Rack servers carry two or more mains power supplies side by side, so that the server keeps running when one fails. A server maker needs a hot-swap power module for its 1U machines. The module turns mains into a 12 V main output and a 5 V standby output, and shares the load with its neighbours. One person must be able to change it from the front, without tools, while the server runs. Nothing plugs into the front, and air must pass from front to rear. The module must stay in its bay until it is released, and must not go in upside down. Earth must connect first and signals last.

| Need | Target or limit |
|---|---|
| Volume | 30,000 a year |
| Factory cost | €90 at most, with tooling |
| Case, fixed by the bay | 104.5 mm wide, 288 long; 40.4 high, but 38.5 from 60 mm behind the face |
| Standing ahead of the face, stowed | 18 mm at most |
| Bay's catch slot, left wall | front edge 10.5 mm behind the face, 30 to 40 mm above the underside, 4 deep |
| Bay's key slot, rear left foot | takes 4 x 20 mm, 10 long |
| Host connector | six 45 A blades at 6.35 mm, 16 signals, three mains blades at 7.62; guide pins 82.4 apart; centre 10.6 above the underside; meets the module 298 behind its face |
| Input | 100 to 240 V |
| Main output | 12 V within 5%, 1400 W (1200 W under 180 V), ripple 120 mV |
| Standby output | 5 V within 5%, 6 A |
| Hold-up at full load | 12 ms |
| Surroundings | 0 to 50 °C; full load with any one moving part failed |
| Safety | IEC 62368-1 |
| Withdrawal | bears a 150 N pull; releases under 25 N |
| Mass | 2 kg at most |

**Design reasoning**

**What the brief fixes**

1. **Current and heat.** 1400 W at 12 V is 117 A. I allow 140 W of loss. At a 20 K rise in 50 °C air that needs 140 / (1.09 x 1005 x 20) = 6.4 l/s.

2. **Height.** The connector's centre puts the board's top at 5.6 mm, on standoffs that reach 4 mm above the underside. An insulating film under the lid starts at 37.0, so parts have 31.4 mm.

**Air through a 1U box**

3. **Fans in front.** At the rear the connector takes 91 mm of the width and reaches 17.6 mm up. That leaves under 20 mm above it, too little for a 40 mm fan. One fan in front could move the air, but its failure would stop the module. I fit two 40 x 28 fans, each rated 28 CFM (13 l/s) in free air.

4. **Fans through the case.** A 40 mm fan between two 1 mm sheets needs 42 mm, and there are 40.4. So floor and lid are cut away at the fans. Both fans are shifted to the right, which leaves 17 mm at the left wall for latch and lamp. Rubber boots and a steel bracket hold them from behind. The bracket's lip stands 0.2 mm from the floor's cut edge, which takes a push on the face.

5. **Way out.** Twelve slots, 5.4 mm wide, run over the lid's rear edge. With the gap above the connector they give about 1,400 mm² at the rear, so the air leaves at about 4.6 m/s.

**A case that fills its bay**

6. **Folded steel, 1 mm.** An aluminium extrusion has one section, so the height step and the fan openings would need milling. Zinc-plated DC01 from progressive dies gives both in the stroke, which serves the cost limit. Sheet of 1.5 mm would add about 80,000 mm² x 0.5 mm x 7.85 g/cm³ = 0.3 kg and use up nearly all of the mass limit.

7. **Flush sides.** The tray's walls step in by 1 mm under the lid's flanges, and all outside screws are countersunk. A 10 mm tongue at the rear left is the key.

**Holding, releasing and pulling**

8. **One blade as bolt and spring.** A sliding bolt needs a guide and a coil spring as well. Instead, a 0.7 mm hardened stainless blade is riveted inside the left wall. A slit frees its arm, which carries the tooth and a lever to the thumb tab. The tooth stands 2.9 mm out. Turning the head 9.9° draws its tip in by about 3.6 mm.

9. **Pull does not open it.** The bay's edge pushes the tooth rearward, outside the arm's plane, which tends to swing it outward. Its toe then bears on the front panel's flange.

10. **Blade thickness.** I estimate 11 N at the tab to bring the tooth flush, and 0.49% strain (about 1000 MPa) at the inner stop. Stiffness goes with the cube of thickness, so 1 mm would need 11 / 0.7³ = 32 N, over the limit.

11. **Folding handle.** A fixed handle with 25 mm for fingers would break the 18 mm limit. A flat U bar folds down along the foot of the face and swings out to pull straight. With 150 N at mid-span and free ends, its moment is 150 x 100.5 / 4 = 3,770 Nmm. On 7.6 x 3 mm that gives 330 MPa, under the 355 of S355. At 2.5 mm it would be 476. Shoulder screws and wave washers give steady friction, however tight the screws are.

**Power path**

12. **Bulk store.** The bus runs at 396 V, above the peak of 240 V mains plus 10% (373 V). Two 390 µF capacitors falling to 300 V give ½ x 780 µF x (396² - 300²) = 26 J, or 17 ms at 1500 W. One would give under 9 ms. The 50 mm cans cannot stand in 31.4 mm, so they lie down.

13. **Bars for 117 A.** At 5 A/mm² the current needs 23.4 mm². In four 0.105 mm board layers that is 56 mm of width each way, 112 mm on a 96 mm board. Upright tinned copper bars, 1.5 x 26 mm, take little width and also cool the output stage. Their weakest section is the four legs: 117 / (4 x 4 x 1.5) = 4.9 A/mm².

14. **Ripple.** The long plus bar is the only link between the rectifiers and the output switches, so it also serves as the choke of a second filter stage. With only the board's small capacitors at its output end, the worst ripple would be 122 mV, 2 over the limit. Two 270 µF polymer cans of 11 mΩ therefore stand beside that end. The rectifiers' whole ripple current is 117 x π/2 = 184 A peak to peak, so the small capacitors have at least 122 / 184 = 0.66 mΩ. Counting all as resistance, the cans' 5.5 mΩ in parallel brings the worst down to 122 x 5.5 / (5.5 + 0.66) = 109 mV. If the small ones act as pure capacitance, it could still reach 122 x 5.5 / √(5.5² + 0.66²) = 121 mV, over the limit. Their phase must be worked out before release, and capacitance added at that end if it is needed.

15. **One heat sink.** Bridge, boost switch, diode and two half-bridge switches lose 56 W together. They share a 110 mm extrusion with its fins along the air. Staying under 95 °C in 50 °C air asks for 45 / 56 = 0.8 K/W.

**Keeping mains off the steel**

16. **Films.** Cropped leads end 1.8 mm above the floor, too close for a 396 V bus. A 0.3 mm polycarbonate liner lies between them and folds up the sides. On the right it forms a duct for the fan and lamp leads. Two windows let gap pads carry heat from the output stage to the floor.

17. **Earth.** Three board screws with toothed washers tie the board's earth to the tray.

**Making, at 30,000 a year**

- Tray, lid, bracket: progressive dies; one thickness, relief slits at bend ends, threads in extruded collars.
- Front panel: blanked, pressed into two shallow domes, then pierced; 1.3 mm webs between cells.
- Latch blade: pierced, formed, hardened to 46 HRC; generous bend radii.
- Handle: blanked and bent, ends milled to 1.5 mm and drilled.
- Thumb tab: moulded in PC-ABS V0; walls of 1.3 to 2 mm, 1° draft, cored from below, where it traps a square nut.
- Fan boots: moulded EPDM.
- Films and pads: steel-rule dies.
- Heat sink: extruded, sawn, drilled, tapped. Bars: stamped and tinned.
- Boards: FR4, reflowed, then wave soldered.
- Bought: fans, lamp, connectors, magnetics, capacitors, semiconductors, fasteners.

**Assembly**

1. Clinch ten standoffs into the tray.
2. Snap the lamp into the panel; rivet in the panel, then the latch blade.
3. Put boots and fans on the bracket, lower it in, screw it to the right wall and push in the fan pins.
4. Slide the lower liner in from the rear, with the leads in its duct. Lay in the gap pads.
5. Screw the power devices to the sink. Fit and solder the main board, then screw it down and plug in the leads.
6. Stick the upper film to the lid; screw on the lid.
7. Fit the tab, then the handle with its wave washers.
8. Test earth bond, insulation and full load.

**Check against the brief**

- Case: met, 104.5 x 288; 40.4 high, 38.5 from 58 mm back.
- Ahead of the face: met, 15.2 mm at the thumb tab.
- Catch slot: met; the tooth's front face is 10.75 mm back, 32.4 to 37.2 mm up. Only 1.15 mm of it is square, so side play in the bay eats into the hold. The holding force is to be tested.
- Key and host connector: met, both to 298 mm.
- Contact order: met; earth leads the other blades by 2 mm, and signals trail those by 2 mm.
- Change from the front without tools: met.
- Input range, both voltages and load sharing: to be tested.
- Ripple: not shown; up to 109 or 121 mV with the worst capacitors, depending on their phase. To be tested once that is settled.
- Hold-up: to be tested; 14 ms by calculation with capacitors 20% low.
- 50 °C with one fan stopped: to be tested. There are no flaps, so some air returns through the stopped fan. That leak must be worked out first; if less than 6.4 l/s is left, the fans need flaps.
- Safety: to be tested.
- Pull of 150 N: shown by calculation at mid-span only; 330 MPa in the bar, about 90 MPa at the tray's ears. A pull at one end doubles the load on that ear, to about 180 MPa, and DC01 may yield from 140. The ear's 7.6 mm neck must be made taller, or the tray's steel stronger, and then tested.
- Release force: to be tested; estimate 11 N. The blade's stress leaves modest room, so its life needs a test too.
- Mass: met, 1.67 kg.
- Cost: not costed. One sheet thickness, a one-piece latch spring, one shared sink and die-cut films serve it.
- Volume: the processes chosen suit 30,000 a year; the time to assemble and test each module is still to be worked out.

design.py (build123d, millimetres) builds the pieces and their assembly, and ends with product, the parts list, where each made piece names the folder of its shop programs. Its other words: bodies: what moves as one, the first standing still; joins: how the copies of a body hold; joints: a tree, each at 0 in the pose drawn; holds_by: the pair that keeps a setting, or hand, or load; stops: copies that meet at the end of a range; cables: drawn only; order: each copy with the way it comes from, and how far; show: about six seconds of the product at work; part_of: the larger machine; limbs: a latch, tab or flap that bends as part of its piece; yearly: how many are made in a year; spec: the ratings, loads, sizes and flows of such a product; tools: tool points with their payload. Part 1 of 2:

FILE: design.py
"""1U hot-swap server power module, 1400 W. Fans, latch and handle in front; mains in and 12 V out at the rear."""

from math import radians, tan

from build123d import *


# Case. It slides into a 1U bay of the maker's own size. Sections are middle lines of the sheet.
WIDTH, LENGTH, FRONT_H, REAR_H = 104.5, 288, 40.4, 38.5
T, R = 1, 0.5  # sheet, inside bend radius
RELIEF = 1.2  # slit at the end of a bend
SIDE = WIDTH / 2
INSIDE = SIDE - T
WALL_X, WALL_TOP = SIDE - T / 2, FRONT_H - T
STEP_Y = 55.6  # the cover steps down here
SKIRT_Y, SKIRT_END, SKIRT_Z = 60, 286, 29.6  # the cover's side flanges
JOG_Z, JOG_ANGLE, JOG_TOP = 27.5, 30, 36.9
KEY_L, KEY_H, KEY_LIP = 10, 20, 4
VENTS, VENT_W, VENT_PITCH, VENT_Y = 12, 5.4, 8, 281.7
REAR_HALF, REAR_Z, VENT_Z = 50, 23.3, 25.5  # rear flange
FIELD_W, FIELD_L, FIELD_R, FIELD_Y, FIELD_DEPTH = 93, 128, 1, 157, 0.2  # sunk field for the rating label
WINDOW_X, WINDOW_Y, CORNER_R = -36, 31.3, 2  # the cover leaves the fans free
NECK_Y, NECK_X = 53, 51.1
WALL_FOOT = 2
TRAY_SECTION = [(0, T / 2), (WALL_X, T / 2), (WALL_X, JOG_Z), (WALL_X - T, JOG_Z + T / tan(radians(JOG_ANGLE))), (WALL_X - T, JOG_TOP)]
TOP_SECTION = [(0, FRONT_H - T / 2), (STEP_Y, FRONT_H - T / 2), (STEP_Y + FRONT_H - REAR_H, REAR_H - T / 2), (LENGTH - T / 2, REAR_H - T / 2), (LENGTH - T / 2, REAR_Z)]
SKIRT_SECTION = [(REAR_HALF, REAR_H - T / 2), (WALL_X, REAR_H - T / 2), (WALL_X, SKIRT_Z)]
VENT_X = [(k - (VENTS - 1) / 2) * VENT_PITCH for k in range(VENTS)]

# Fans: 40 x 28, holes on a 32 square
FAN, FAN_DEPTH, FAN_PITCH, FAN_HOLE = 40, 28, 32, 3.5
FAN_FLANGE, FAN_BARREL, FAN_TUBE, FAN_BORE, FAN_HUB, FAN_BLADES = 4, 41.5, 5.6, 38.4, 24, 5
FAN_X, FAN_Z = (-13.8, 29.7), FRONT_H / 2
PIN_HEAD, PIN_GRIP, PIN_L = 4, 0.05, 5.5  # plastic pins, pushed through the panel into the fans; their ribs are drawn as one size
PINS = [(FAN_X[0] + FAN_PITCH / 2, FAN_Z + FAN_PITCH / 2), (FAN_X[1] - FAN_PITCH / 2, FAN_Z + FAN_PITCH / 2)]
BOOT_T, BOOT_EAR_T, BOOT_EAR_L, BOOT_EAR_H = 1.2, 1.5, 9.5, 36
BOOT_BORE, BOOT_PEG, BOOT_GRIP = 37, 3, 0.2  # its ears grip the fan
PIP_D, PIP_H, PIP_SQUEEZE, PIP_PITCH = 2.4, 0.6, 0.4, (35, 25)  # the bracket presses on four pips

# Front panel
PANEL_Z, PANEL_DEPTH, PANEL_HALF = 1.6, 9.5, 49.2
NOTCH_LEFT, NOTCH_X, NOTCH_Z = -47.6, -36, 37.6  # the latch comes out through this notch, whose ends stop it both ways
CELL, CELL_PITCH, GRILLE_HALF, GRILLE_CORNER, GRILLE_STRUT = 6.3, 7.6, 18.5, 27.5, 1.8
DOME, DOME_R, DOME_H = 32, 12, 1.3
LAMP_X, LAMP_D, LAMP_L, LAMP_BARB = -41.2, 6, 8, 0.4
PANEL_HOLES = [(x, z, PIN_HEAD + 0.1) for x, z in PINS] + [(LAMP_X, FAN_Z, LAMP_D)]
PANEL_SECTION = [(0, T / 2), (INSIDE - T / 2, T / 2), (INSIDE - T / 2, PANEL_DEPTH)]

# Fan bracket
BRACKET_Y = T + FAN_DEPTH + BOOT_T + PIP_H - PIP_SQUEEZE
FLOOR_CUT_Y, LIP_X = BRACKET_Y + T + 0.2, WINDOW_X + T  # a push on the face passes through the fans and this lip into the floor's edge
BRACKET_LEFT, BRACKET_END, BRACKET_LOW = -46.5, 40, 37.4
BRACKET_BORE, BRACKET_OPEN, TAB_W, TONGUE_W, TONGUE_END = 37, 31, 26, 6.4, 19.9
BRACKET_TAB_SECTION = [(BRACKET_Y + T / 2, BRACKET_LOW), (BRACKET_Y + T / 2, WALL_TOP - T / 2), (BRACKET_END, WALL_TOP - T / 2)]
BRACKET_TONGUE_SECTION = [*BRACKET_TAB_SECTION[:2], (TONGUE_END, WALL_TOP - T / 2)]
BRACKET_SECTION = [(BRACKET_LEFT, BRACKET_Y + T / 2), (INSIDE - T / 2, BRACKET_Y + T / 2), (INSIDE - T / 2, BRACKET_END)]

# Fasteners; a sink is (diameter, hole, cone). Threads in the sheet are tapped in extruded collars
M3, M3_DRILL, COLLAR_H = 3, 2.5, 1.1
SCREW_HEAD, SCREW_SINK, HEAD_SUNK = 5.2, (5.4, 4, 90), 0.1
SIDE_SCREWS = [(y, 33.2) for y in (68.7, 173.7, 278.7)]
TOP_SCREWS = [(FAN_X[0], 35.8), (FAN_X[1], 35.8), (-40.3, 23.1)]
BRACKET_SCREWS = [(35.8, 6.5), (35.8, 33.5)]
PANEL_RIVETS, PANEL_SINK = [(5.4, 8), (5.4, 33)], (6.5, 4.1, 120)
LATCH_RIVETS, LATCH_SINK = [(30.7, 35.3), (38.8, 35.3)], (4.8, 2.5, 120)

# Handle
EAR_L, EAR_W, EAR_Z, EAR_TOP = 12.5, 4, 17.9, 27.5
PIVOT_Y, PIVOT_Z, PIVOT_HOLE, PIVOT_D = -8, 22.3, 4, 3.9  # each screw's shoulder seats on the ear's inner leaf
PEG_D, PEG_H, PEGS = 1.6, 0.5, [(-2.7, PIVOT_Z - 1.8), (-2.7, PIVOT_Z + 1.8)]  # two dimples, clear of the handle
HANDLE_T, HANDLE_W, HANDLE_R, HANDLE_Z, HANDLE_END_T, SHOULDER_Z = 3, 7.6, 3, 1, 1.5, 16.3
WAVE_D, WAVE_T, WAVE_FREE = 7.4, 0.25, 0.8  # a wave washer presses each end on the outer leaf, with 60 Nmm of friction in all
END_X, WAVE_ROOM = INSIDE - HANDLE_END_T / 2, EAR_W - 2 * T - HANDLE_END_T
HANDLE_X, HANDLE_LEAN, HANDLE_SWING = SIDE - EAR_W / 2, 9.2, (0, 100)  # folded, it leans on the grilles
EAR_SECTION = [(WALL_X, EAR_Z), (WALL_X, EAR_TOP - T / 2), (WALL_X - EAR_W + T, EAR_TOP - T / 2), (WALL_X - EAR_W + T, EAR_Z)]
HANDLE_SECTION = [(0, HANDLE_Z + HANDLE_T / 2), (HANDLE_X, HANDLE_Z + HANDLE_T / 2), (HANDLE_X, PIVOT_Z + HANDLE_W / 2)]

LATCH_WINDOW_Y, LATCH_WINDOW_Z = (10.4, 18), (32, 38)
BLADE_T, BLADE_R, BLADE_END, BLADE_Z = 0.7, 1.05, 55, (6, 39)
HEAD_Y, ARM_TAPER, SLIT_END, SLIT_Z = (19.4, 26.3), 10, 41, (26, 31)
ARM_SET_Y, ARM_SET = 37, 3
TOOTH_Y, TOOTH_RISE, TOOTH_RAMP, TOOTH_Z = 11.1, 5.5, 40, (32.4, 37.2)
BLADE_X, TOE_Y = -INSIDE + BLADE_T / 2, 8.3
RAMP_Y = TOOTH_Y + TOOTH_RISE / tan(radians(TOOTH_RAMP))
LEG_X, LEG_TOP, LEG_END = (-46.9, -41.9), TOOTH_Z[1] + BLADE_R + BLADE_T, -8.2
LEG_ROOT, LEG_WAIST = (-INSIDE + BLADE_T + BLADE_R, -46.3), 9
LATCH_HINGE_Y, LATCH_SWING = 33, 9.9
BLADE_SECTION = [(BLADE_X, HEAD_Y[0]), (BLADE_X, RAMP_Y), (BLADE_X - TOOTH_RISE, TOOTH_Y), (BLADE_X + T, TOOTH_Y), (BLADE_X + T, TOE_Y)]
LEG_SECTION = [(BLADE_X, TOOTH_Z[0]), (BLADE_X, LEG_TOP - BLADE_T / 2), (LEG_ROOT[1], LEG_TOP - BLADE_T / 2)]
THUMB_X, THUMB_Z, THUMB_BACK = (-49.1, -39.7), (32.6, 40.2), -2.6
THUMB_RAMP, THUMB_DISH = [(THUMB_X[0], -8.4), (-46, -10.2), (-43.2, -15.2)], 6  # the hollow face that the thumb pushes
THUMB_WALL, THUMB_DRAFT, GROOVES, GROOVE_R = 1.3, 1, (0.25, 0.45, 0.65), 0.2
THUMB_SCREW, THUMB_THREAD, THUMB_SINK, THUMB_SUNK = (-44.4, -5.4), 2.5, (4.7, 2.8, 90), 0.2
NUT_W, NUT_H, NUT_ROOM = 5, 1.6, 5.4  # the walls of the tab hold its square nut, and the lever's tip, against turning
LEG_PLAN = [(LEG_ROOT[1], HEAD_Y[0]), (LEG_X[1], LEG_WAIST), (LEG_X[1], LEG_END, CORNER_R), (LEG_X[0], LEG_END, CORNER_R), (LEG_X[0], THUMB_BACK), (LEG_ROOT[0], HEAD_Y[0])]

# Rear connector: power-blade header, 6 output blades, 16 signals and 3 mains blades
BOARD_W, BOARD_Y, BOARD_T, BOARD_Z = 96, (41, 283), 1.6, 4
BOARD_TOP = BOARD_Z + BOARD_T
PLUG_W, PLUG_BODY_W, PLUG_H, PLUG_DROP, PLUG_BODY_L, PLUG_FOOT = 91, 74, 12, 2, 14, 5
PLUG_Y, PLUG_GUIDE_X, PLUG_DEPTH = 276, 41.2, 11
BLADES_X = [33.5 - 6.35 * k for k in range(6)] + [-17.4 - 7.62 * k for k in range(3)]
SIGNAL_X, HEADER_PITCH = -6.4, 2.54

# Inside
STANDOFF_D, SCREW_CLEAR = 4.2, 3.2
TOOTHED, CONICAL = (6, 0.4), (7, 0.6)  # lock washers on the board, spring washers on the power devices
EARTH_SCREWS = [(-15, 258), (-15.5, 213), (-17, 162)]
BOARD_SCREWS = EARTH_SCREWS + [(-43.5, 45.5), (-44, 106.8)] + [(43.5, y) for y in (45.5, 153, 211.5)]
PLUG_SCREWS = [(-PLUG_GUIDE_X, PLUG_Y), (PLUG_GUIDE_X, PLUG_Y)]
FILM_T, FILM_R, LINER_HALF, LINER_H, LINER_Y, LINER_HOLE = 0.3, 0.5, 50, 27, (40, 286), 6
TOP_LINER_W, TOP_LINER_Z = 95, REAR_H - T - FIELD_DEPTH - FILM_T
DUCT_X, DUCT_H, DUCT_END, DUCT_SILL = 48.4, 24, 203, 7
LINER_SECTION = [(0, T + FILM_T / 2), (LINER_HALF, T + FILM_T / 2), (LINER_HALF, LINER_H)]
DUCT_SECTION = [LINER_SECTION[0], (DUCT_X, T + FILM_T / 2), (DUCT_X, DUCT_H), (INSIDE, DUCT_H)]
SINK_L, SINK_W, SINK_SPINE, FINS, FIN_T, FIN_PITCH = 110, 27, 6, 7, 1.2, 4.7
SINK_X, SINK_Y, SINK_H = 9, 101, (FINS - 1) * FIN_PITCH + FIN_T
SINK_FEET, FOOT_DEPTH, FOOT_DRILLED = [(-SINK_SPINE / 2, y) for y in (-50, 0, 50)], 6, 7.5
SWITCHES, SWITCH_Y, SWITCH_PITCH, DEVICE_Z = ("Q1", "D5", "Q2", "Q3"), -13, 19.5, 4.5 * FIN_PITCH + FIN_T / 2
DEVICE_Y = {"D1": -39, **{ref: SWITCH_Y + k * SWITCH_PITCH for k, ref in enumerate(SWITCHES)}}  # along the sink; the bridge lies on grease, the others on pads
PAD_W, PAD_H, PAD_T, PAD_Z = 19, 26, 0.3, 17
GAP_PAD, GAP_PADS = (38, 28, 3.2), [(10, 213), (22, 255)]
TO247, BRIDGE = (5, 16, 21), (4.6, 30, 20)
BULK_D, BULK_L, BULK_X, BULK_Y, BULK_BEND = 25, 50, -34, (102, 113), 1.5
BAR_T, BAR_H, BAR_LEGS, BAR_LEG_W, BAR_PITCH, BAR_SLOT, BAR_ARCH = 1.5, 26, 4, 4, 7, (2, 4.9), 1.5  # the bars are the output's cooling fins too
RECTIFIER_Y, ORING_Y, RETURN_X, RECTIFIER_W = 213, 255, BLADES_X[3], 11
BARS = {"+12R": 38, "GND": RETURN_X}  # from the transformer to the connector, with legs at the rectifiers and at the ORing switches
SHORT_BARS = {"SA": (RETURN_X - RECTIFIER_W, RECTIFIER_Y), "SB": (RETURN_X + RECTIFIER_W, RECTIFIER_Y), "+12V": (20, ORING_Y)}
TABS_X, TAB_H, TAB_END = [SHORT_BARS["SA"][0] + BAR_T, SHORT_BARS["SB"][0] - BAR_T, BARS["+12R"] + BAR_T], 23, 206  # the transformer's strips lap onto the bars
LEAD_L, LEAD_PLAY = BOARD_T + 1.2, 0.25  # all leads are cropped to this before they are fitted
CARD_H, CARD_PIN_Z, CARD_OFFSET, CARD_PITCH, PRIMARY_CARD_L, CONTROL_CARD_L = 28, 3, 2, 2, 48, 60


def row(count, pitch, x=0):
    return [(x, (k - (count - 1) / 2) * pitch) for k in range(count)]


def leads(points, d):
    return [(x, y, d) for x, y in points]


TO247_LEADS = leads(row(3, 5.45, 4), 1.3)  # cranked away from the sink but drawn straight
BRIDGE_LEADS, BULK_LEADS = leads([(4, y) for y in (-12.5, -2.5, 5, 12.5)], 1.2), leads([(5, 0), (-5, 0)], 1.2)
CHOKE_LEADS = leads([(-7.5, 5.5), (-7.5, -5.5), (7.5, 5.5), (7.5, -5.5)], 1.4)
BLADE_LEADS = [lead for x in BLADES_X for lead in leads(row(4, 3, x), 1.5)]
SIGNAL_LEADS = [lead for _, x in row(4, HEADER_PITCH) for lead in leads(row(4, HEADER_PITCH, SIGNAL_X + x), 0.7)]
FITTED = {  # the large parts on the main board: place and leads
    "J1": ((0, PLUG_Y), BLADE_LEADS + SIGNAL_LEADS),
    "L1": ((-33.5, 215), CHOKE_LEADS),
    "L3": ((-33.5, 176), CHOKE_LEADS),
    **{ref: ((SINK_X, SINK_Y + y), {"D1": BRIDGE_LEADS, "D5": TO247_LEADS[::2]}.get(ref, TO247_LEADS)) for ref, y in DEVICE_Y.items()},
    "L5": ((33, 62.5), leads(row(2, 18), 1.6)),
    "C6": ((BULK_X, BULK_Y[0]), BULK_LEADS),
    "C7": ((BULK_X, BULK_Y[1]), BULK_LEADS[::-1]),
    "T2": ((25, 135), leads([(x, y) for y in (-5, 5) for x in (-5, 0, 5)], 0.7)),
    "L6": ((28.5, 150.3), leads(row(2, 10, -6), 1.4)),
    "T1": ((24.5, 179), leads([(-2, -17.5), (11, -17.5)], 1.4)),
    "T3": ((-6.5, 186), leads([(x, -7.5) for x in (-6.5, -1.5, 3.5, 7)], 0.8) + leads([(x, 7.5) for x in (3, -1, -5)], 1.1)),
    "J2": ((41, 121), leads(row(17, CARD_PITCH), 0.6)),
    "J3": ((-7, 237), leads(row(29, CARD_PITCH), 0.6)),
    "J4": ((44, 222), leads(row(4, 2), 0.5)),
    "J5": ((44, 234), leads(row(4, 2), 0.5)),
    "J6": ((44, 244), leads(row(2, 2), 0.5)),
    **{ref: ((43.7, y), leads(row(2, 3.5), 0.6)) for ref, y in (("C8", 253.5), ("C9", 263))},  # at the output end of the long plus bar
}
SOCKET_W, SOCKET_H, WIRE_D, CABLE_X, CABLE_Y = 4.5, 8, 1, 49.6, 36

UP, DOWN = (Align.CENTER, Align.CENTER, Align.MIN), (Align.CENTER, Align.CENTER, Align.MAX)
X, Y, Z = Vector(1, 0, 0), Vector(0, 1, 0), Vector(0, 0, 1)
SIDES = (-1, 1)


def facing(point, way):
    return Location(Plane(point, z_dir=way))


def on_wall(side, places, depth=0, way=1):
    """Places (y, z) on a side of the case, so deep under its face; their axes point out, or in."""
    return [facing((side * (SIDE - depth), y, z), X * side * way) for y, z in places]


def both_halves(half):
    return [(-x, y) for x, y in half[:0:-1]] + half[1:]


def bent(section, plane, start, end, t=T, r=R):
    """Sheet bent to a section, from start to end along the axis that the plane lacks."""
    way = sum(plane.z_dir)
    with BuildPart() as sheet:
        with BuildSketch(plane.offset(start * way)):
            with BuildLine():
                FilletPolyline(*section, radius=r + t / 2)
            trace(line_width=t)
        extrude(amount=end - start, dir=plane.z_dir * way)
    return sheet.part


def outline(corners):
    """A face from corners (x, y) or (x, y, radius)."""
    with BuildSketch() as face:
        with BuildLine():
            Polyline(*[c[:2] for c in corners], close=True)
        make_face()
        for x, y, radius in (c for c in corners if len(c) == 3):
            fillet(face.vertices().sort_by_distance((x, y, 0))[0], radius)
    return face.sketch if face.face().normal_at().Z > 0 else -face.face()


def emboss(plane, length, width, radius, height):
    """A mesa with walls at 45 degrees."""
    with BuildPart() as mesa:
        with BuildSketch(plane):
            RectangleRounded(length + 2 * height, width + 2 * height, radius + height)
        extrude(amount=height, taper=45)
    return mesa.part


def countersink(sink, depth=T):
    d, hole, cone = sink
    CounterSinkHole(hole / 2, d / 2, depth, cone)


def tapped_collar():
    Cylinder((M3 + T) / 2, COLLAR_H, align=UP)
    Cylinder(M3 / 2, 2 * COLLAR_H, mode=Mode.SUBTRACT)


def add_leads(ref, top=1):
    for x, y, d in FITTED[ref][1]:
        with Locations((x, y, -LEAD_L)):
            Cylinder(d / 2, LEAD_L + top, align=UP)


# Sheet metal
def make_tray():
    slit_z = JOG_Z - RELIEF
    with BuildPart() as half:
        add(bent(TRAY_SECTION, Plane.XZ, SKIRT_Y, SKIRT_END))
        add(bent([*TRAY_SECTION[:2], (WALL_X, slit_z)], Plane.XZ, 0, LENGTH))
        with BuildSketch(Plane.YZ.offset(INSIDE)):
            add(outline([(0, slit_z), (SKIRT_Y - RELIEF, slit_z), (SKIRT_Y - RELIEF, REAR_H - T), (STEP_Y + FRONT_H - REAR_H, REAR_H - T), (STEP_Y, WALL_TOP), (0, WALL_TOP, R)]))
            with Locations((0, EAR_Z)):
                Rectangle(RELIEF, EAR_TOP - 2 * T - EAR_Z, align=(Align.MAX, Align.MIN))
        extrude(amount=T)
        add(bent(EAR_SECTION, Plane.XZ, -EAR_L, -RELIEF))
        fillet(half.edges().filter_by(Axis.X).group_by(Axis.Y)[0].group_by(Axis.Z)[0], CORNER_R)
        with Locations(on_wall(1, [(PIVOT_Y, PIVOT_Z)], EAR_W, -1), on_wall(1, SIDE_SCREWS, 2 * T, -1)):
            tapped_collar()
        with Locations(on_wall(1, [(PIVOT_Y, PIVOT_Z)])):
            countersink(SCREW_SINK)
        with Locations(on_wall(1, PANEL_RIVETS)):
            countersink(PANEL_SINK)
        with Locations(on_wall(1, PEGS, 0, -1)):
            Cylinder(PEG_D / 2, T + PEG_H, align=UP)
            Cylinder(PEG_D / 2, PEG_H, align=UP, mode=Mode.SUBTRACT)
    with BuildPart() as tray:
        add(half.part)
        mirror(about=Plane.YZ)
        add(bent([(KEY_LIP - SIDE, T / 2), (-WALL_X, T / 2), (-WALL_X, KEY_H)], Plane.XZ, LENGTH, LENGTH + KEY_L))
        with Locations((WINDOW_X, 0, 0)):
            Box(WIDTH, FLOOR_CUT_Y, WALL_FOOT, align=Align.MIN, mode=Mode.SUBTRACT)
        with Locations((-SIDE, LATCH_WINDOW_Y[0], LATCH_WINDOW_Z[0])):
            Box(T, LATCH_WINDOW_Y[1] - LATCH_WINDOW_Y[0], LATCH_WINDOW_Z[1] - LATCH_WINDOW_Z[0], align=Align.MIN, mode=Mode.SUBTRACT)
        with Locations(on_wall(-1, LATCH_RIVETS)):
            countersink(LATCH_SINK)
        with Locations(on_wall(1, BRACKET_SCREWS)):
            countersink(SCREW_SINK)
        with Locations(*BOARD_SCREWS, *PLUG_SCREWS):
            Hole(STANDOFF_D / 2, T)
    return tray.part


COVER_EDGE = [(SIDE, NECK_Y), (NECK_X, NECK_Y), (NECK_X, SKIRT_Y - RELIEF), (REAR_HALF, SKIRT_Y - RELIEF)]
COVER_FRONT = [(-SIDE, 0, CORNER_R), (WINDOW_X, 0, CORNER_R), (WINDOW_X, WINDOW_Y), (SIDE, WINDOW_Y, T)]

def make_cover():
    edge = [*COVER_EDGE, (REAR_HALF, LENGTH)]
    with BuildPart() as skirt:
        add(bent(SKIRT_SECTION, Plane.XZ, SKIRT_Y, SKIRT_END))
        fillet(skirt.edges().filter_by(Axis.X).group_by(Axis.Z)[0], CORNER_R)
        with Locations(on_wall(1, SIDE_SCREWS)):
            countersink(SCREW_SINK)
    with BuildPart() as cover:
        add(bent(TOP_SECTION, Plane.YZ, -SIDE, SIDE))
        with BuildSketch():
            add(outline(COVER_FRONT + edge + [(-x, y) for x, y in edge[::-1]]))
        extrude(amount=FRONT_H, mode=Mode.INTERSECT)
        add([skirt.part, skirt.part.mirror(Plane.YZ)])
        with BuildSketch(Plane.XY.offset(REAR_H)):
            with Locations([(x, LENGTH) for x in VENT_X]):
                SlotOverall(2 * (LENGTH - VENT_Y), VENT_W, rotation=90)
        extrude(amount=-T - R, mode=Mode.SUBTRACT)
        with BuildSketch(Plane.XZ.offset(-LENGTH)):
            with Locations([(x, REAR_H) for x in VENT_X]):
                SlotOverall(2 * (REAR_H - VENT_Z), VENT_W, rotation=90)
        extrude(amount=T + R, mode=Mode.SUBTRACT)
        for z, mode in ((REAR_H - T, Mode.ADD), (REAR_H, Mode.SUBTRACT)):
            add(emboss(Plane((0, FIELD_Y, z), X, -Z), FIELD_W, FIELD_L, FIELD_R, FIELD_DEPTH), mode=mode)
        with Locations([(x, y, FRONT_H) for x, y in TOP_SCREWS]):
            countersink(SCREW_SINK)
    return cover.part


def grille_cells():
    """Nine squares and, on each side, three cells that run out over the dome's slope."""
    half, near, inner = CELL / 2, CELL_PITCH - CELL / 2, 2 * CELL_PITCH - CELL / 2
    squares = [[(x + i * half, y + j * half) for i, j in ((-1, -1), (1, -1), (1, 1), (-1, 1))] for _, x in row(3, CELL_PITCH) for _, y in row(3, CELL_PITCH)]
    corner = [(near, inner), (inner - GRILLE_STRUT, inner), ((GRILLE_CORNER - GRILLE_STRUT) / 2, (GRILLE_CORNER + GRILLE_STRUT) / 2), (GRILLE_CORNER - GRILLE_HALF, GRILLE_HALF), (near, GRILLE_HALF)]
    rim = [corner, [(-x, y) for x, y in corner[::-1]], [(-half, inner), (half, inner), (half, GRILLE_HALF), (-half, GRILLE_HALF)]]
    return squares + [[(c * x - s * y, s * x + c * y) for x, y in cell] for c, s in ((1, 0), (0, 1), (-1, 0), (0, -1)) for cell in rim]


def panel_outline(end):
    return [(-end, PANEL_Z), (LIP_X, PANEL_Z), (LIP_X, 0), (PANEL_HALF, 0), (PANEL_HALF, PANEL_Z), (end, PANEL_Z), (end, WALL_TOP),
            (PANEL_HALF, WALL_TOP), (PANEL_HALF, FRONT_H, R), (NOTCH_X, FRONT_H, R), (NOTCH_X, NOTCH_Z), (NOTCH_LEFT, NOTCH_Z), (NOTCH_LEFT, LEG_TOP), (-end, LEG_TOP)]


def panel_form(under):
    """The body whose skin lies so far under the panel's face."""
    inset = under * tan(radians(45 / 2))
    with BuildPart() as form:
        with Locations((0, under, FAN_Z)):
            Box(2 * (INSIDE - under), 2 * PANEL_DEPTH, 2 * FRONT_H, align=(Align.CENTER, Align.MIN, Align.CENTER))
        fillet(form.edges().filter_by(Axis.Z).group_by(Axis.Y)[0], R + T - under)
        for x in FAN_X:
            add(emboss(Plane((x, under, FAN_Z), X, -Y), DOME - 2 * inset, DOME - 2 * inset, DOME_R - inset, DOME_H))
    return form.part


def make_front_panel():
    with BuildPart() as panel:
        add(panel_form(0))
        add(panel_form(T), mode=Mode.SUBTRACT)
        with BuildSketch(Plane.XZ.offset(-PANEL_DEPTH)):
            add(outline(panel_outline(SIDE)))
        extrude(amount=PANEL_DEPTH + DOME_H, mode=Mode.INTERSECT)
        with BuildSketch(Plane.XZ.offset(-T)):
            with Locations([(x, FAN_Z) for x in FAN_X]):
                for cell in grille_cells():
                    Polygon(*cell, align=None)
            for x, z, d in PANEL_HOLES:
                with Locations((x, z)):
                    Circle(d / 2)
        extrude(amount=T + DOME_H, mode=Mode.SUBTRACT)
        with Locations([place for side in SIDES for place in on_wall(side, PANEL_RIVETS, T)]):
            Hole(PANEL_SINK[1] / 2, T)
    return panel.part


BRACKET_TABS = [(TOP_SCREWS[2][0], TONGUE_W, BRACKET_TONGUE_SECTION), *[(x, TAB_W, BRACKET_TAB_SECTION) for x in FAN_X]]
BRACKET_RIMS = [(a + wa / 2 + RELIEF, b - wb / 2 - RELIEF) for (a, wa, _), (b, wb, _) in zip(BRACKET_TABS, BRACKET_TABS[1:] + [(INSIDE, 2 * T, None)])]
BRACKET_PEGS = [(x + side * FAN_PITCH / 2, FAN_Z - FAN_PITCH / 2) for x in FAN_X for side in SIDES]


def make_fan_bracket():
    with BuildPart() as bracket:
        add(bent(BRACKET_SECTION, Plane.XY, WALL_FOOT, BRACKET_LOW))
        with Locations((BRACKET_LEFT, BRACKET_Y, T)):
            Box(PANEL_HALF - BRACKET_LEFT, T, WALL_FOOT, align=Align.MIN)
        with Locations((LIP_X, BRACKET_Y, 0)):
            Box(PANEL_HALF - LIP_X, T, T, align=Align.MIN)
        for x, width, section in BRACKET_TABS:
            add(bent(section, Plane.YZ, x - width / 2, x + width / 2))
        for left, right in BRACKET_RIMS:
            with Locations((left, BRACKET_Y, BRACKET_LOW)):
                Box(right - left, T, WALL_TOP - BRACKET_LOW, align=Align.MIN)
        with BuildSketch(Plane.XZ.offset(-BRACKET_Y)):
            with Locations([(x, FAN_Z) for x in FAN_X]):
                Circle(BRACKET_BORE / 2)
            with Locations((0, FAN_Z)):
                Rectangle(WIDTH, BRACKET_OPEN, mode=Mode.INTERSECT)
            with Locations(BRACKET_PEGS):
                Circle(FAN_HOLE / 2)
        extrude(amount=-T, mode=Mode.SUBTRACT)
        with Locations([facing((x, y, WALL_TOP - T), -Z) for x, y in TOP_SCREWS], on_wall(1, BRACKET_SCREWS, 2 * T, -1)):
            tapped_collar()
    return bracket.part


def arm_outline():
    """From the tooth's root round the arm, the foot and the slit to the back of the head."""
    (low, high), (front, rear), (under, over) = BLADE_Z, HEAD_Y, SLIT_Z
    return [(front, TOOTH_Z[0]), (front, low + ARM_TAPER), (front + ARM_TAPER, low), (BLADE_END, low, CORNER_R), (BLADE_END, high, T), (rear + RELIEF, high, T),
            (rear + RELIEF, over, T), (SLIT_END, over, 2.4), (SLIT_END, under, 2.4), (rear, under, CORNER_R), (rear, TOOTH_Z[1])]


def make_latch_blade():
    with BuildPart() as blade:
        with BuildSketch(Plane.YZ.offset(-INSIDE)):
            add(outline([*arm_outline(), (HEAD_Y[0], TOOTH_Z[1])]))
        extrude(amount=BLADE_T)
        add(bent(BLADE_SECTION, Plane.XY, *TOOTH_Z, BLADE_T, BLADE_R))
        add(bent(LEG_SECTION, Plane.XZ, *HEAD_Y, BLADE_T, BLADE_R))
        with BuildSketch(Plane.XY.offset(LEG_TOP)):
            add(outline(LEG_PLAN))
        extrude(amount=-BLADE_T)
        with Locations((*THUMB_SCREW, LEG_TOP)):
            Hole(THUMB_SINK[1] / 2, BLADE_T)
        with Locations(on_wall(-1, LATCH_RIVETS, T)):
            Hole(LATCH_SINK[1] / 2, BLADE_T)
    return blade.part


def make_handle():
    with BuildPart() as handle:
        add(bent(both_halves(HANDLE_SECTION), Plane.XZ, PIVOT_Y - HANDLE_W / 2, PIVOT_Y + HANDLE_W / 2, HANDLE_T, HANDLE_R))
        with Locations([(side * END_X + face * (HANDLE_END_T + HANDLE_T) / 2, PIVOT_Y, SHOULDER_Z) for side in SIDES for face in SIDES]):
            Box(HANDLE_T, HANDLE_W, PIVOT_Z, align=UP, mode=Mode.SUBTRACT)
        with BuildSketch(Plane.YZ):
            with Locations((PIVOT_Y, PIVOT_Z)):
                Rectangle(HANDLE_W, HANDLE_W, align=(Align.CENTER, Align.MIN))
                Circle(HANDLE_W / 2, mode=Mode.SUBTRACT)
                Circle(PIVOT_HOLE / 2)
        extrude(amount=SIDE, both=True, mode=Mode.SUBTRACT)
    return handle.part


# Mouldings and films
def thumb_plan(back):
    knee, waist, tip = THUMB_RAMP
    return outline([(THUMB_X[0], back), (*knee, 1.5), (*waist, THUMB_DISH), (*tip, CORNER_R), (THUMB_X[1], tip[1], CORNER_R), (THUMB_X[1], back)])


def make_thumb_hollow():
    """The room inside the tab, open below and behind, which takes the blade's leg."""
    with BuildPart() as hollow:
        with BuildSketch(Plane.XY.offset(THUMB_Z[0])):
            add(thumb_plan(THUMB_BACK + 2 * THUMB_WALL))
            offset(amount=-THUMB_WALL)
            with Locations(THUMB_SCREW):
                Rectangle(NUT_ROOM, FAN, mode=Mode.INTERSECT)
        extrude(amount=LEG_TOP - THUMB_Z[0], taper=THUMB_DRAFT)
    return hollow.part


def make_thumb_tab():
    low, high = THUMB_Z
    with BuildLine() as ramp:
        FilletPolyline(*THUMB_RAMP, radius=THUMB_DISH)
    with BuildPart() as tab:
        with BuildSketch(Plane.XY.offset(low)):
            add(thumb_plan(THUMB_BACK))
        extrude(amount=high - low, taper=THUMB_DRAFT)
        fillet(tab.edges().group_by(Axis.Z)[-1].sort_by(Axis.Y)[:-1], 0.4)
        with Locations([ramp.wire() @ share + Z * low for share in GROOVES]):
            Cone(GROOVE_R, 2 * GROOVE_R, high - low, align=UP, mode=Mode.SUBTRACT)
        add(make_thumb_hollow(), mode=Mode.SUBTRACT)
        with Locations((*THUMB_SCREW, high - THUMB_SUNK)):
            countersink(THUMB_SINK, CORNER_R)
            Cylinder(THUMB_SINK[0] / 2, T, align=UP, mode=Mode.SUBTRACT)
    return tab.part


def make_fan_boot():
    grip = FAN / 2 - BOOT_GRIP
    with BuildPart() as boot:
        with BuildSketch():
            RectangleRounded(FAN, FAN, T)
            Rectangle(2 * (grip + BOOT_EAR_T), BOOT_EAR_H)
            Circle(BOOT_BORE / 2, mode=Mode.SUBTRACT)
        extrude(amount=BOOT_T)
        with BuildSketch(Plane.YZ.offset(grip), Plane.YZ.offset(-grip - BOOT_EAR_T)):
            add(outline([(-BOOT_EAR_H / 2, 0), (0.2 - BOOT_EAR_H / 2, -BOOT_EAR_L, CORNER_R), (BOOT_EAR_H / 2 - 0.2, -BOOT_EAR_L, CORNER_R), (BOOT_EAR_H / 2, 0)]))
        extrude(amount=BOOT_EAR_T)
        with GridLocations(FAN_PITCH, FAN_PITCH, 2, 2):
            Cone(FAN_HOLE / 2 - 0.3, FAN_HOLE / 2, BOOT_PEG, align=DOWN)
        with Locations([(side * FAN_PITCH / 2, FAN_PITCH / 2, BOOT_T) for side in SIDES]):
            Cone(FAN_HOLE / 2, FAN_HOLE / 2 - 0.3, BOOT_PEG, align=UP)
        with Locations((0, 0, BOOT_T)), GridLocations(*PIP_PITCH, 2, 2):
            Cone(PIP_D / 2, PIP_D / 2 - 0.2, PIP_H, align=UP)
    return boot.part


def make_lower_liner():
    with BuildPart() as liner:
        add(bent([(-x, z) for x, z in LINER_SECTION[:0:-1]] + DUCT_SECTION[1:], Plane.XZ, *LINER_Y, FILM_T, FILM_R))
        with Locations((0, DUCT_END, DUCT_SILL)):
            Box(SIDE, LENGTH, DUCT_H, align=Align.MIN, mode=Mode.SUBTRACT)
        with Locations([(x, y, T) for x, y in BOARD_SCREWS + PLUG_SCREWS]):
            Hole(LINER_HOLE / 2, T)
        with BuildSketch(Plane.XY.offset(T)):
            with Locations(GAP_PADS):
                RectangleRounded(*GAP_PAD[:2], CORNER_R)
        extrude(amount=FILM_T, mode=Mode.SUBTRACT)
    return liner.part


def make_upper_liner():
    with BuildPart() as liner:
        with BuildSketch():
            RectangleRounded(TOP_LINER_W, BOARD_Y[1] - BOARD_Y[0], CORNER_R)
        extrude(amount=FILM_T)
    return liner.part


def make_thermal_pad():
    with BuildPart() as pad:
        with BuildSketch():
            RectangleRounded(PAD_W, PAD_H, T)
            with Locations((0, DEVICE_Z - PAD_Z)):
                Circle(SCREW_CLEAR / 2, mode=Mode.SUBTRACT)
        extrude(amount=PAD_T)
    return pad.part


def make_gap_pad():
    with BuildPart() as pad:
        with BuildSketch():
            RectangleRounded(*GAP_PAD[:2], CORNER_R)
        extrude(amount=GAP_PAD[2])
    return pad.part


# Heat sink, bus bars and boards
def sink_section():
    fins = [corner for z in (k * FIN_PITCH for k in range(FINS)) for corner in ((-SINK_SPINE, z), (-SINK_W, z), (-SINK_W, z + FIN_T), (-SINK_SPINE, z + FIN_T))]
    return [(0, 0), *fins[1:-1], (0, SINK_H)]


def make_switch_sink():
    with BuildPart() as sink:
        with BuildSketch(Plane.XZ):
            add(outline(sink_section()))
        extrude(amount=SINK_L / 2, both=True)
        with Locations([facing((0, y, DEVICE_Z), X) for y in DEVICE_Y.values()]):
            Hole(M3 / 2, SINK_SPINE)
        with Locations(SINK_FEET):
            Hole(M3 / 2, FOOT_DEPTH)
            Hole(M3_DRILL / 2, FOOT_DRILLED)
    return sink.part


def bar_outline(*groups):
    """A group of legs at each of these places; between two groups the bar arches over the board."""
    corners = []
    for middle in groups:
        legs = [(middle + y + side * BAR_LEG_W / 2, z) for _, y in row(BAR_LEGS, BAR_PITCH) for side, z in ((-1, 0), (-1, -LEAD_L), (1, -LEAD_L), (1, 0))]
        corners += [(legs[0][0], BAR_ARCH), *legs[1:-1], (legs[-1][0], BAR_ARCH)]
    return [*corners[1:-1], (corners[-1][0], BAR_H, CORNER_R), (corners[0][0], BAR_H, CORNER_R)]


def make_bar(*groups):
    with BuildPart() as bar:
        with BuildSketch():
            add(outline(bar_outline(*groups)))
        extrude(amount=BAR_T)
    return bar.part


def make_bus_bar():
    return make_bar(0, ORING_Y - RECTIFIER_Y)


def make_short_bus_bar():
    return make_bar(0)


SINK_SCREWS = [(SINK_X + x, SINK_Y + y) for x, y in SINK_FEET]
LEG_GROUPS = {net: [(x, RECTIFIER_Y), (x, ORING_Y)] for net, x in BARS.items()} | {net: [at] for net, at in SHORT_BARS.items()}
LEGS = {net: [(x, y + dy) for x, y in groups for _, dy in row(BAR_LEGS, BAR_PITCH)] for net, groups in LEG_GROUPS.items()}


def make_main_board():
    with BuildPart() as board:
        with BuildSketch():
            with Locations((0, sum(BOARD_Y) / 2)):
                Rectangle(BOARD_W, BOARD_Y[1] - BOARD_Y[0])
            with Locations(BOARD_SCREWS + PLUG_SCREWS + SINK_SCREWS):
                Circle(SCREW_CLEAR / 2, mode=Mode.SUBTRACT)
            with Locations(*LEGS.values()):
                SlotOverall(*BAR_SLOT[::-1], rotation=90, mode=Mode.SUBTRACT)
            holes = [(x + dx, y + dy, d) for (x, y), pins in FITTED.values() for dx, dy, d in pins]
            for size in {d for _, _, d in holes}:
                with Locations([(x, y) for x, y, d in holes if d == size]):
                    Circle((size + LEAD_PLAY) / 2, mode=Mode.SUBTRACT)
        extrude(amount=BOARD_T)
    return board.part


def make_card(length, header):
    with BuildPart() as card:
        Box(length, CARD_H, BOARD_T, align=(Align.CENTER, Align.MIN, Align.MIN))
        pins = FITTED[header][1]
        with Locations([(y, CARD_PIN_Z) for _, y, _ in pins]):
            Hole((pins[0][2] + LEAD_PLAY) / 2)
    return card.part


def make_primary_card():
    return make_card(PRIMARY_CARD_L, "J2")


def make_control_card():
    return make_card(CONTROL_CARD_L, "J3")


# Bought: fans, lamp, fasteners
def make_fan_frame():
    with BuildPart() as frame:
        with BuildSketch(Plane.XY, Plane.XY.offset(FAN_DEPTH - FAN_FLANGE)):
            RectangleRounded(FAN, FAN, CORNER_R)
        extrude(amount=FAN_FLANGE)
        with BuildSketch():
            Circle(FAN_BARREL / 2)
            Rectangle(FAN, FAN, mode=Mode.INTERSECT)
            with GridLocations(FAN_PITCH, FAN_PITCH, 2, 2):
                Circle(FAN_TUBE / 2)
        extrude(amount=FAN_DEPTH)
        Hole(FAN_BORE / 2)
        with GridLocations(FAN_PITCH, FAN_PITCH, 2, 2):
            Hole(FAN_HOLE / 2)
        with BuildSketch(Plane.XY.offset(FAN_DEPTH)):  # the motor and its struts
            Circle(FAN_HUB / 2)
            for angle in (-45, 45):
                Rectangle(FAN, T, rotation=angle)
        extrude(amount=-FAN_FLANGE)
    return frame.part

def make_fan_rotor():
    length = FAN_DEPTH - FAN_FLANGE - 1.5
    with BuildPart() as blade:
        with Locations(Location((FAN_HUB / 2, 0, length / 2), (45, 0, 0))):
            Box(FAN_BORE - FAN_HUB + 2, T, length)
        Cylinder(FAN_BORE / 2 - 0.5, length, align=UP, mode=Mode.INTERSECT)
    with BuildPart() as rotor:
        with Locations((0, 0, T)):
            Cylinder(FAN_HUB / 2, length + 0.3, align=UP)
        fillet(rotor.edges().sort_by(Axis.Z)[0], CORNER_R)
        with PolarLocations(0, FAN_BLADES):
            add(blade.part)
    return rotor.part


def make_lamp_holder():
    with BuildPart() as holder:
        Cylinder(LAMP_D / 2, LAMP_L, align=DOWN)
        Cylinder(LAMP_D / 2 + 0.3, 0.3, align=UP)
        with Locations((0, 0, -T)):
            Cone(LAMP_D / 2, LAMP_D / 2 + LAMP_BARB, 2, align=DOWN)
            Box(2 * LAMP_D, T, LAMP_L, align=DOWN, mode=Mode.SUBTRACT)
        with Locations((0, 0, 0.3)):
            countersink((LAMP_D - 0.6, 3, 90), LAMP_L + T)
    return holder.part


def make_lamp():
    with BuildPart() as lamp:
        Cylinder(1.5, LAMP_L, align=DOWN)
        fillet(lamp.edges().sort_by(Axis.Z)[-1], 1.4)
    return lamp.part


def make_fan_pin():
    with BuildPart() as pin:
        Cylinder((FAN_HOLE + PIN_GRIP) / 2, PIN_L, align=DOWN)
        chamfer(pin.edges().sort_by(Axis.Z)[0], 0.6)
        Cylinder(PIN_HEAD / 2, T, align=DOWN)
    return pin.part


def cross_recess(head):
    with BuildPart() as recess:
        Cone(0.1 * head, 0.3 * head, 0.25 * head, align=DOWN)
        with BuildSketch():
            for angle in (0, 90):
                Rectangle(head, 0.14 * head, rotation=angle)
        extrude(amount=-head, mode=Mode.INTERSECT)
    return recess.part


def make_flat_screw(d, length, head):
    """Countersunk screw with a small, undercut head."""
    height = 0.7 * (head - d) / 2
    with BuildPart() as screw:
        Cone(head / 2 - height, head / 2, height, align=DOWN)
        Cylinder(d / 2, length, align=DOWN)
        add(cross_recess(head), mode=Mode.SUBTRACT)
    return screw.part


def make_pivot_screw():
    with BuildPart() as screw:
        add(make_flat_screw(M3, 5, SCREW_HEAD))
        with Locations((0, 0, -(SCREW_HEAD - PIVOT_D) / 2)):
            Cylinder(PIVOT_D / 2, EAR_W - T - HEAD_SUNK - (SCREW_HEAD - PIVOT_D) / 2, align=DOWN)
        add(cross_recess(SCREW_HEAD), mode=Mode.SUBTRACT)
    return screw.part


def make_round_screw(length, head=5.6, height=2.4):
    with BuildPart() as screw:
        Cylinder(head / 2, height, align=UP)
        fillet(screw.edges().sort_by(Axis.Z)[-1], height * 0.6)
        Cylinder(M3 / 2, length, align=DOWN)
        add(Pos(0, 0, height) * cross_recess(head), mode=Mode.SUBTRACT)
    return screw.part


def make_rivet(sink, grip, bore):
    """Hollow countersunk blind rivet, as set by its pull-through mandrel."""
    head, hole, cone = sink
    depth, shank, tail = (head - hole) / 2 / tan(radians(cone / 2)), hole / 2 - 0.03, 0.45
    with BuildPart() as rivet:
        with BuildSketch(Plane.XZ):
            add(outline([(head / 2, 0), (hole / 2, -depth), (shank, -depth), (shank, -grip), (hole / 2 + tail, -grip), (hole / 2 + tail, -grip - tail),
                         (bore / 2, -grip - tail), (bore / 2, -depth / 2), (0.75 * bore, 0)]))
        revolve(axis=Axis.Z)
    return rivet.part


def make_square_nut():
    with BuildPart() as nut:
        Box(NUT_W, NUT_W, NUT_H, align=UP)
        Hole(THUMB_THREAD / 2)
    return nut.part


def make_washer(d, t):
    """A toothed or conical washer, pressed flat."""
    with BuildPart() as washer:
        Cylinder(d / 2, t, align=UP)
        Hole(SCREW_CLEAR / 2)
    return washer.part


def make_wave_washer():
    """As free; the ear squeezes it."""
    bow = (WAVE_FREE - WAVE_T) / 2
    with BuildPart() as washer:
        with BuildSketch(Plane.XZ):
            with BuildLine():
                ThreePointArc((-WAVE_D / 2 - 0.1, -bow), (0, bow), (WAVE_D / 2 + 0.1, -bow))
            trace(line_width=WAVE_T)
        extrude(amount=WAVE_D, both=True)
        Cylinder(WAVE_D / 2, 2 * WAVE_FREE, mode=Mode.INTERSECT)
        Hole(PIVOT_D / 2 + 0.1)
    return washer.part


def make_standoff():
    with BuildPart() as standoff:
        Cylinder(STANDOFF_D / 2, BOARD_Z, align=UP)
        Hole(M3 / 2)
    return standoff.part


# Bought: the large parts of the circuit
def make_connector_housing():
    front, mouth = BOARD_Y[1] - PLUG_Y, LENGTH + KEY_L - PLUG_Y
    middle = (PLUG_H - PLUG_DROP) / 2
    with BuildPart() as housing:
        Box(PLUG_BODY_W, PLUG_BODY_L, PLUG_H, align=UP)
        Box(PLUG_W, PLUG_BODY_L, PLUG_FOOT, align=UP)
        with Locations((0, (front + mouth) / 2, middle)):
            Box(PLUG_W, mouth - front, PLUG_H + PLUG_DROP)
        with Locations([(x, 0) for x, _ in PLUG_SCREWS]):
            Hole(SCREW_CLEAR / 2)
        with BuildSketch(Plane.XZ.offset(-mouth)):
            with Locations([(x, middle) for x in BLADES_X]):
                Rectangle(5, PLUG_H - T)
            with Locations((SIGNAL_X, middle)):
                Rectangle(4 * HEADER_PITCH + T, PLUG_H - T)
        extrude(amount=PLUG_DEPTH, mode=Mode.SUBTRACT)
        with Locations([facing((x, mouth, middle), Y) for x, _ in PLUG_SCREWS]):
            countersink((7, 4, 60), PLUG_DEPTH)  # funnels for the host's guide pins
    return housing.part


def make_connector_contacts():
    """Earth stands foremost and the signals furthest back."""
    floor, middle = LENGTH + KEY_L - PLUG_Y - PLUG_DEPTH, (PLUG_H - PLUG_DROP) / 2
    with BuildPart() as contacts:
        for k, x in enumerate(BLADES_X):
            with Locations(facing((x, floor, middle), Y)):
                Box(8, 1.6, 10 if k == 6 else 8, align=UP)
        with Locations([facing((x, floor, middle + z), Y) for x, z, _ in SIGNAL_LEADS]):
            Box(0.6, 0.6, 6, align=UP)
        add_leads("J1", 0)
    return contacts.part


def make_toroid(ref, outer, bore, length):
    """A wound ring that stands on a base, its axis along the air."""
    with BuildPart() as choke:
        with Locations(facing((0, 0, outer / 2 + 0.5), Y)):
            Cylinder(outer / 2, length)
            Hole(bore / 2)
        fillet(choke.edges().filter_by(GeomType.CIRCLE), (outer - bore) / 5)
        Box(0.7 * outer, length, 2, align=UP)
        add_leads(ref)
    return choke.part


def make_ferrite(ref, width, length, height):
    """A winding between two core halves, on a bobbin with pins."""
    with BuildPart() as part:
        Box(width, length, 2, align=UP)
        Box(width, 0.7 * length, height, align=UP)
        Cylinder(0.45 * min(width, length), 0.85 * height, align=UP)
        add_leads(ref)
    return part.part


def make_block(ref, width, length, height):
    with BuildPart() as part:
        Box(width, length, height, align=UP)
        add_leads(ref)
    return part.part


def make_can(ref, d, height):
    with BuildPart() as can:
        Cylinder(d / 2, height, align=UP)
        add_leads(ref)
    return can.part


def make_main_transformer():
    (x, y), _ = FITTED["T1"]
    with BuildPart() as transformer:
        add(make_ferrite("T1", 40.5, 40, 29))
        with Locations([(tab - x, 0, BAR_H) for tab in TABS_X]):
            Box(BAR_T, TAB_END - y, TAB_H, align=(Align.CENTER, Align.MIN, Align.MAX))
    return transformer.part


def make_bulk_capacitor():
    """It lies in a bed of glue, its terminals bent down."""
    axis = BULK_D / 2 + 0.5
    with BuildPart() as can:
        with Locations(facing((0, -BULK_BEND, axis), -Y)):
            Cylinder(BULK_D / 2, BULK_L, align=UP)
        fillet(can.edges().filter_by(GeomType.CIRCLE), T)
        with Locations((0, -BULK_BEND - BULK_L / 2)):
            Box(10, BULK_L - 10, 2, align=UP)
        for x, _, d in BULK_LEADS:
            with Locations((x, 0.6 * d, axis)):
                Box(1.2 * d, 2 * BULK_BEND, d, align=(Align.CENTER, Align.MAX, Align.CENTER))
        add_leads("C6", axis)
    return can.part


def make_device(ref, size, gap, above):
    """A power package with its back toward the sink, and so much of it above its screw."""
    thick, width, height = size
    with BuildPart() as device:
        with Locations((gap + thick / 2, 0, DEVICE_Z + above)):
            Box(thick, width, height, align=DOWN)
        with Locations(facing((0, 0, DEVICE_Z), X)):
            Hole(3.4 / 2)
        add_leads(ref, DEVICE_Z + above - height)
    return device.part


def make_card_header(ref):
    pins = FITTED[ref][1]
    with BuildPart() as header:
        Box(2 * CARD_OFFSET, len(pins) * CARD_PITCH, CARD_PIN_Z + T, align=UP)
        with Locations([facing((CARD_OFFSET, y, CARD_PIN_Z), X) for _, y, _ in pins]):
            Cylinder(pins[0][2] / 2, LEAD_L, align=UP)
        add_leads(ref)
    return header.part


def fitted(ref):
    return Pos(*FITTED[ref][0], BOARD_TOP)


def upright(x, y, z):
    return Location(Plane((x, y, z), Y, X))


def on_fan(x, depth=0):
    return Location(Plane((x, T + depth, FAN_Z), X, Y))


BOARD_SEATS = [Pos(x, y, BOARD_TOP) for x, y in BOARD_SCREWS]
PLUG_SEATS = [Pos(x, y, BOARD_TOP + PLUG_FOOT) for x, y in PLUG_SCREWS]
DEVICE_SEATS = [fitted(ref) * facing((PAD_T + TO247[0], 0, DEVICE_Z), X) for ref in SWITCHES] + [fitted("D1") * facing((BRIDGE[0], 0, DEVICE_Z), X)]

if __name__ == "__main__":
    case_screw, long_screw = make_flat_screw(M3, 4, SCREW_HEAD), make_round_screw(10)
    frame, rotor, boot, choke = make_fan_frame(), make_fan_rotor(), make_fan_boot(), make_toroid("L1", 26, 9, 16)
    assembly = Compound(children=[
        Location() * make_tray(),  # Tray-1
        Location() * make_cover(),  # Cover-1
        Location() * make_front_panel(),  # Front panel-1
        Location() * make_fan_bracket(),  # Fan bracket-1
        Pos(0, PIVOT_Y, PIVOT_Z) * Rot(HANDLE_LEAN, 0, 0) * Pos(0, -PIVOT_Y, -PIVOT_Z) * make_handle(),  # Handle-1
        Location() * make_latch_blade(),  # Latch blade-1
        Location() * make_thumb_tab(),  # Thumb tab-1
        Pos(*THUMB_SCREW, THUMB_Z[1] - THUMB_SUNK) * make_flat_screw(THUMB_THREAD, 4, THUMB_SINK[0]),  # Tab screw-1
        Pos(*THUMB_SCREW, LEG_TOP - BLADE_T - NUT_H) * make_square_nut(),  # Tab nut-1
        *[on_fan(x) * frame for x in FAN_X],  # Fan frame
        *[on_fan(x) * rotor for x in FAN_X],  # Fan rotor
        *[on_fan(x, FAN_DEPTH) * boot for x in FAN_X],  # Fan boot
        *[facing((x, 0, z), -Y) * make_fan_pin() for x, z in PINS],  # Fan pin
        facing((LAMP_X, 0, FAN_Z), -Y) * make_lamp_holder(),  # Lamp holder-1
        facing((LAMP_X, 0, FAN_Z), -Y) * make_lamp(),  # Status LED-1
        *[place * case_screw for side in SIDES for place in on_wall(side, SIDE_SCREWS, HEAD_SUNK)],  # Case screw
        *[Pos(x, y, FRONT_H - HEAD_SUNK) * case_screw for x, y in TOP_SCREWS],  # Case screw
        *[place * case_screw for place in on_wall(1, BRACKET_SCREWS, HEAD_SUNK)],  # Case screw
        *[on_wall(side, [(PIVOT_Y, PIVOT_Z)], HEAD_SUNK)[0] * make_pivot_screw() for side in SIDES],  # Pivot screw
        *[on_wall(side, [(PIVOT_Y, PIVOT_Z)], EAR_W - T - WAVE_ROOM / 2)[0] * make_wave_washer() for side in SIDES],  # Wave washer
        *[place * make_rivet(PANEL_SINK, 2 * T, 3.2) for side in SIDES for place in on_wall(side, PANEL_RIVETS)],  # Panel rivet
        *[place * make_rivet(LATCH_SINK, T + BLADE_T, 1.3) for place in on_wall(-1, LATCH_RIVETS)],  # Latch rivet
        *[Pos(x, y) * make_standoff() for x, y in BOARD_SCREWS + PLUG_SCREWS],  # Standoff
        Location() * make_lower_liner(),  # Lower liner-1
        Pos(0, sum(BOARD_Y) / 2, TOP_LINER_Z) * make_upper_liner(),  # Upper liner-1
        *[Pos(x, y, T) * make_gap_pad() for x, y in GAP_PADS],  # Gap pad
        Pos(0, 0, BOARD_Z) * make_main_board(),  # Main board-1
        *[seat * make_washer(*TOOTHED) for seat in BOARD_SEATS + PLUG_SEATS],  # Lock washer
        *[seat * make_washer(*CONICAL) for seat in DEVICE_SEATS],  # Conical washer
        *[seat * Pos(0, 0, TOOTHED[1]) * make_round_screw(5) for seat in BOARD_SEATS],  # Board screw
        *[seat * Pos(0, 0, TOOTHED[1]) * long_screw for seat in PLUG_SEATS],  # Long screw
        *[seat * Pos(0, 0, CONICAL[1]) * long_screw for seat in DEVICE_SEATS],  # Long screw
        *[facing((x, y, BOARD_Z), -Z) * make_round_screw(6, 6, 1.2) for x, y in SINK_SCREWS],  # Sink screw
        Pos(SINK_X, SINK_Y, BOARD_TOP) * make_switch_sink(),  # Switch sink-1
        *[fitted(ref) * upright(0, 0, PAD_Z) * make_thermal_pad() for ref in SWITCHES],  # Thermal pad
        *[upright(x - BAR_T / 2, RECTIFIER_Y, BOARD_TOP) * make_bus_bar() for x in BARS.values()],  # Busbar
        *[upright(x - BAR_T / 2, y, BOARD_TOP) * make_short_bus_bar() for x, y in SHORT_BARS.values()],  # Short busbar
        fitted("J2") * upright(CARD_OFFSET, 0, 0) * make_primary_card(),  # Primary card-1
        fitted("J3") * upright(CARD_OFFSET, 0, 0) * make_control_card(),  # Control card-1
        fitted("J2") * make_card_header("J2"),  # Primary header-1
        fitted("J3") * make_card_header("J3"),  # Control header-1
        fitted("J1") * make_connector_housing(),  # Connector housing-1
        fitted("J1") * make_connector_contacts(),  # Connector contacts-1
        *[fitted(ref) * choke for ref in ("L1", "L3")],  # Filter choke
        fitted("D1") * make_device("D1", BRIDGE, 0, 8.8),  # Bridge rectifier-1
        fitted("L5") * make_toroid("L5", 29, 9, 22),  # Boost choke-1
        fitted("D5") * make_device("D5", TO247, PAD_T, 6.2),  # Boost diode-1
        fitted("Q1") * make_device("Q1", TO247, PAD_T, 6.2),  # Boost MOSFET-1
        *[fitted(ref) * make_device(ref, TO247, PAD_T, 6.2) for ref in SWITCHES[2:]],  # Power MOSFET
        *[fitted(ref) * Rot(0, 0, turn) * make_bulk_capacitor() for ref, turn in (("C6", 0), ("C7", 180))],  # Bulk capacitor
        *[fitted(ref) * make_can(ref, 8, 12) for ref in ("C8", "C9")],  # Output capacitor
        fitted("T2") * make_ferrite("T2", 13, 13, 12),  # Gate transformer-1
        fitted("L6") * make_ferrite("L6", 21, 16, 20),  # Resonant choke-1
        fitted("T1") * make_main_transformer(),  # Main transformer-1
        fitted("T3") * make_ferrite("T3", 18, 20, 22),  # Standby transformer-1
        *[fitted(ref) * make_block(ref, SOCKET_W, 10, SOCKET_H) for ref in ("J4", "J5")],  # Fan connector
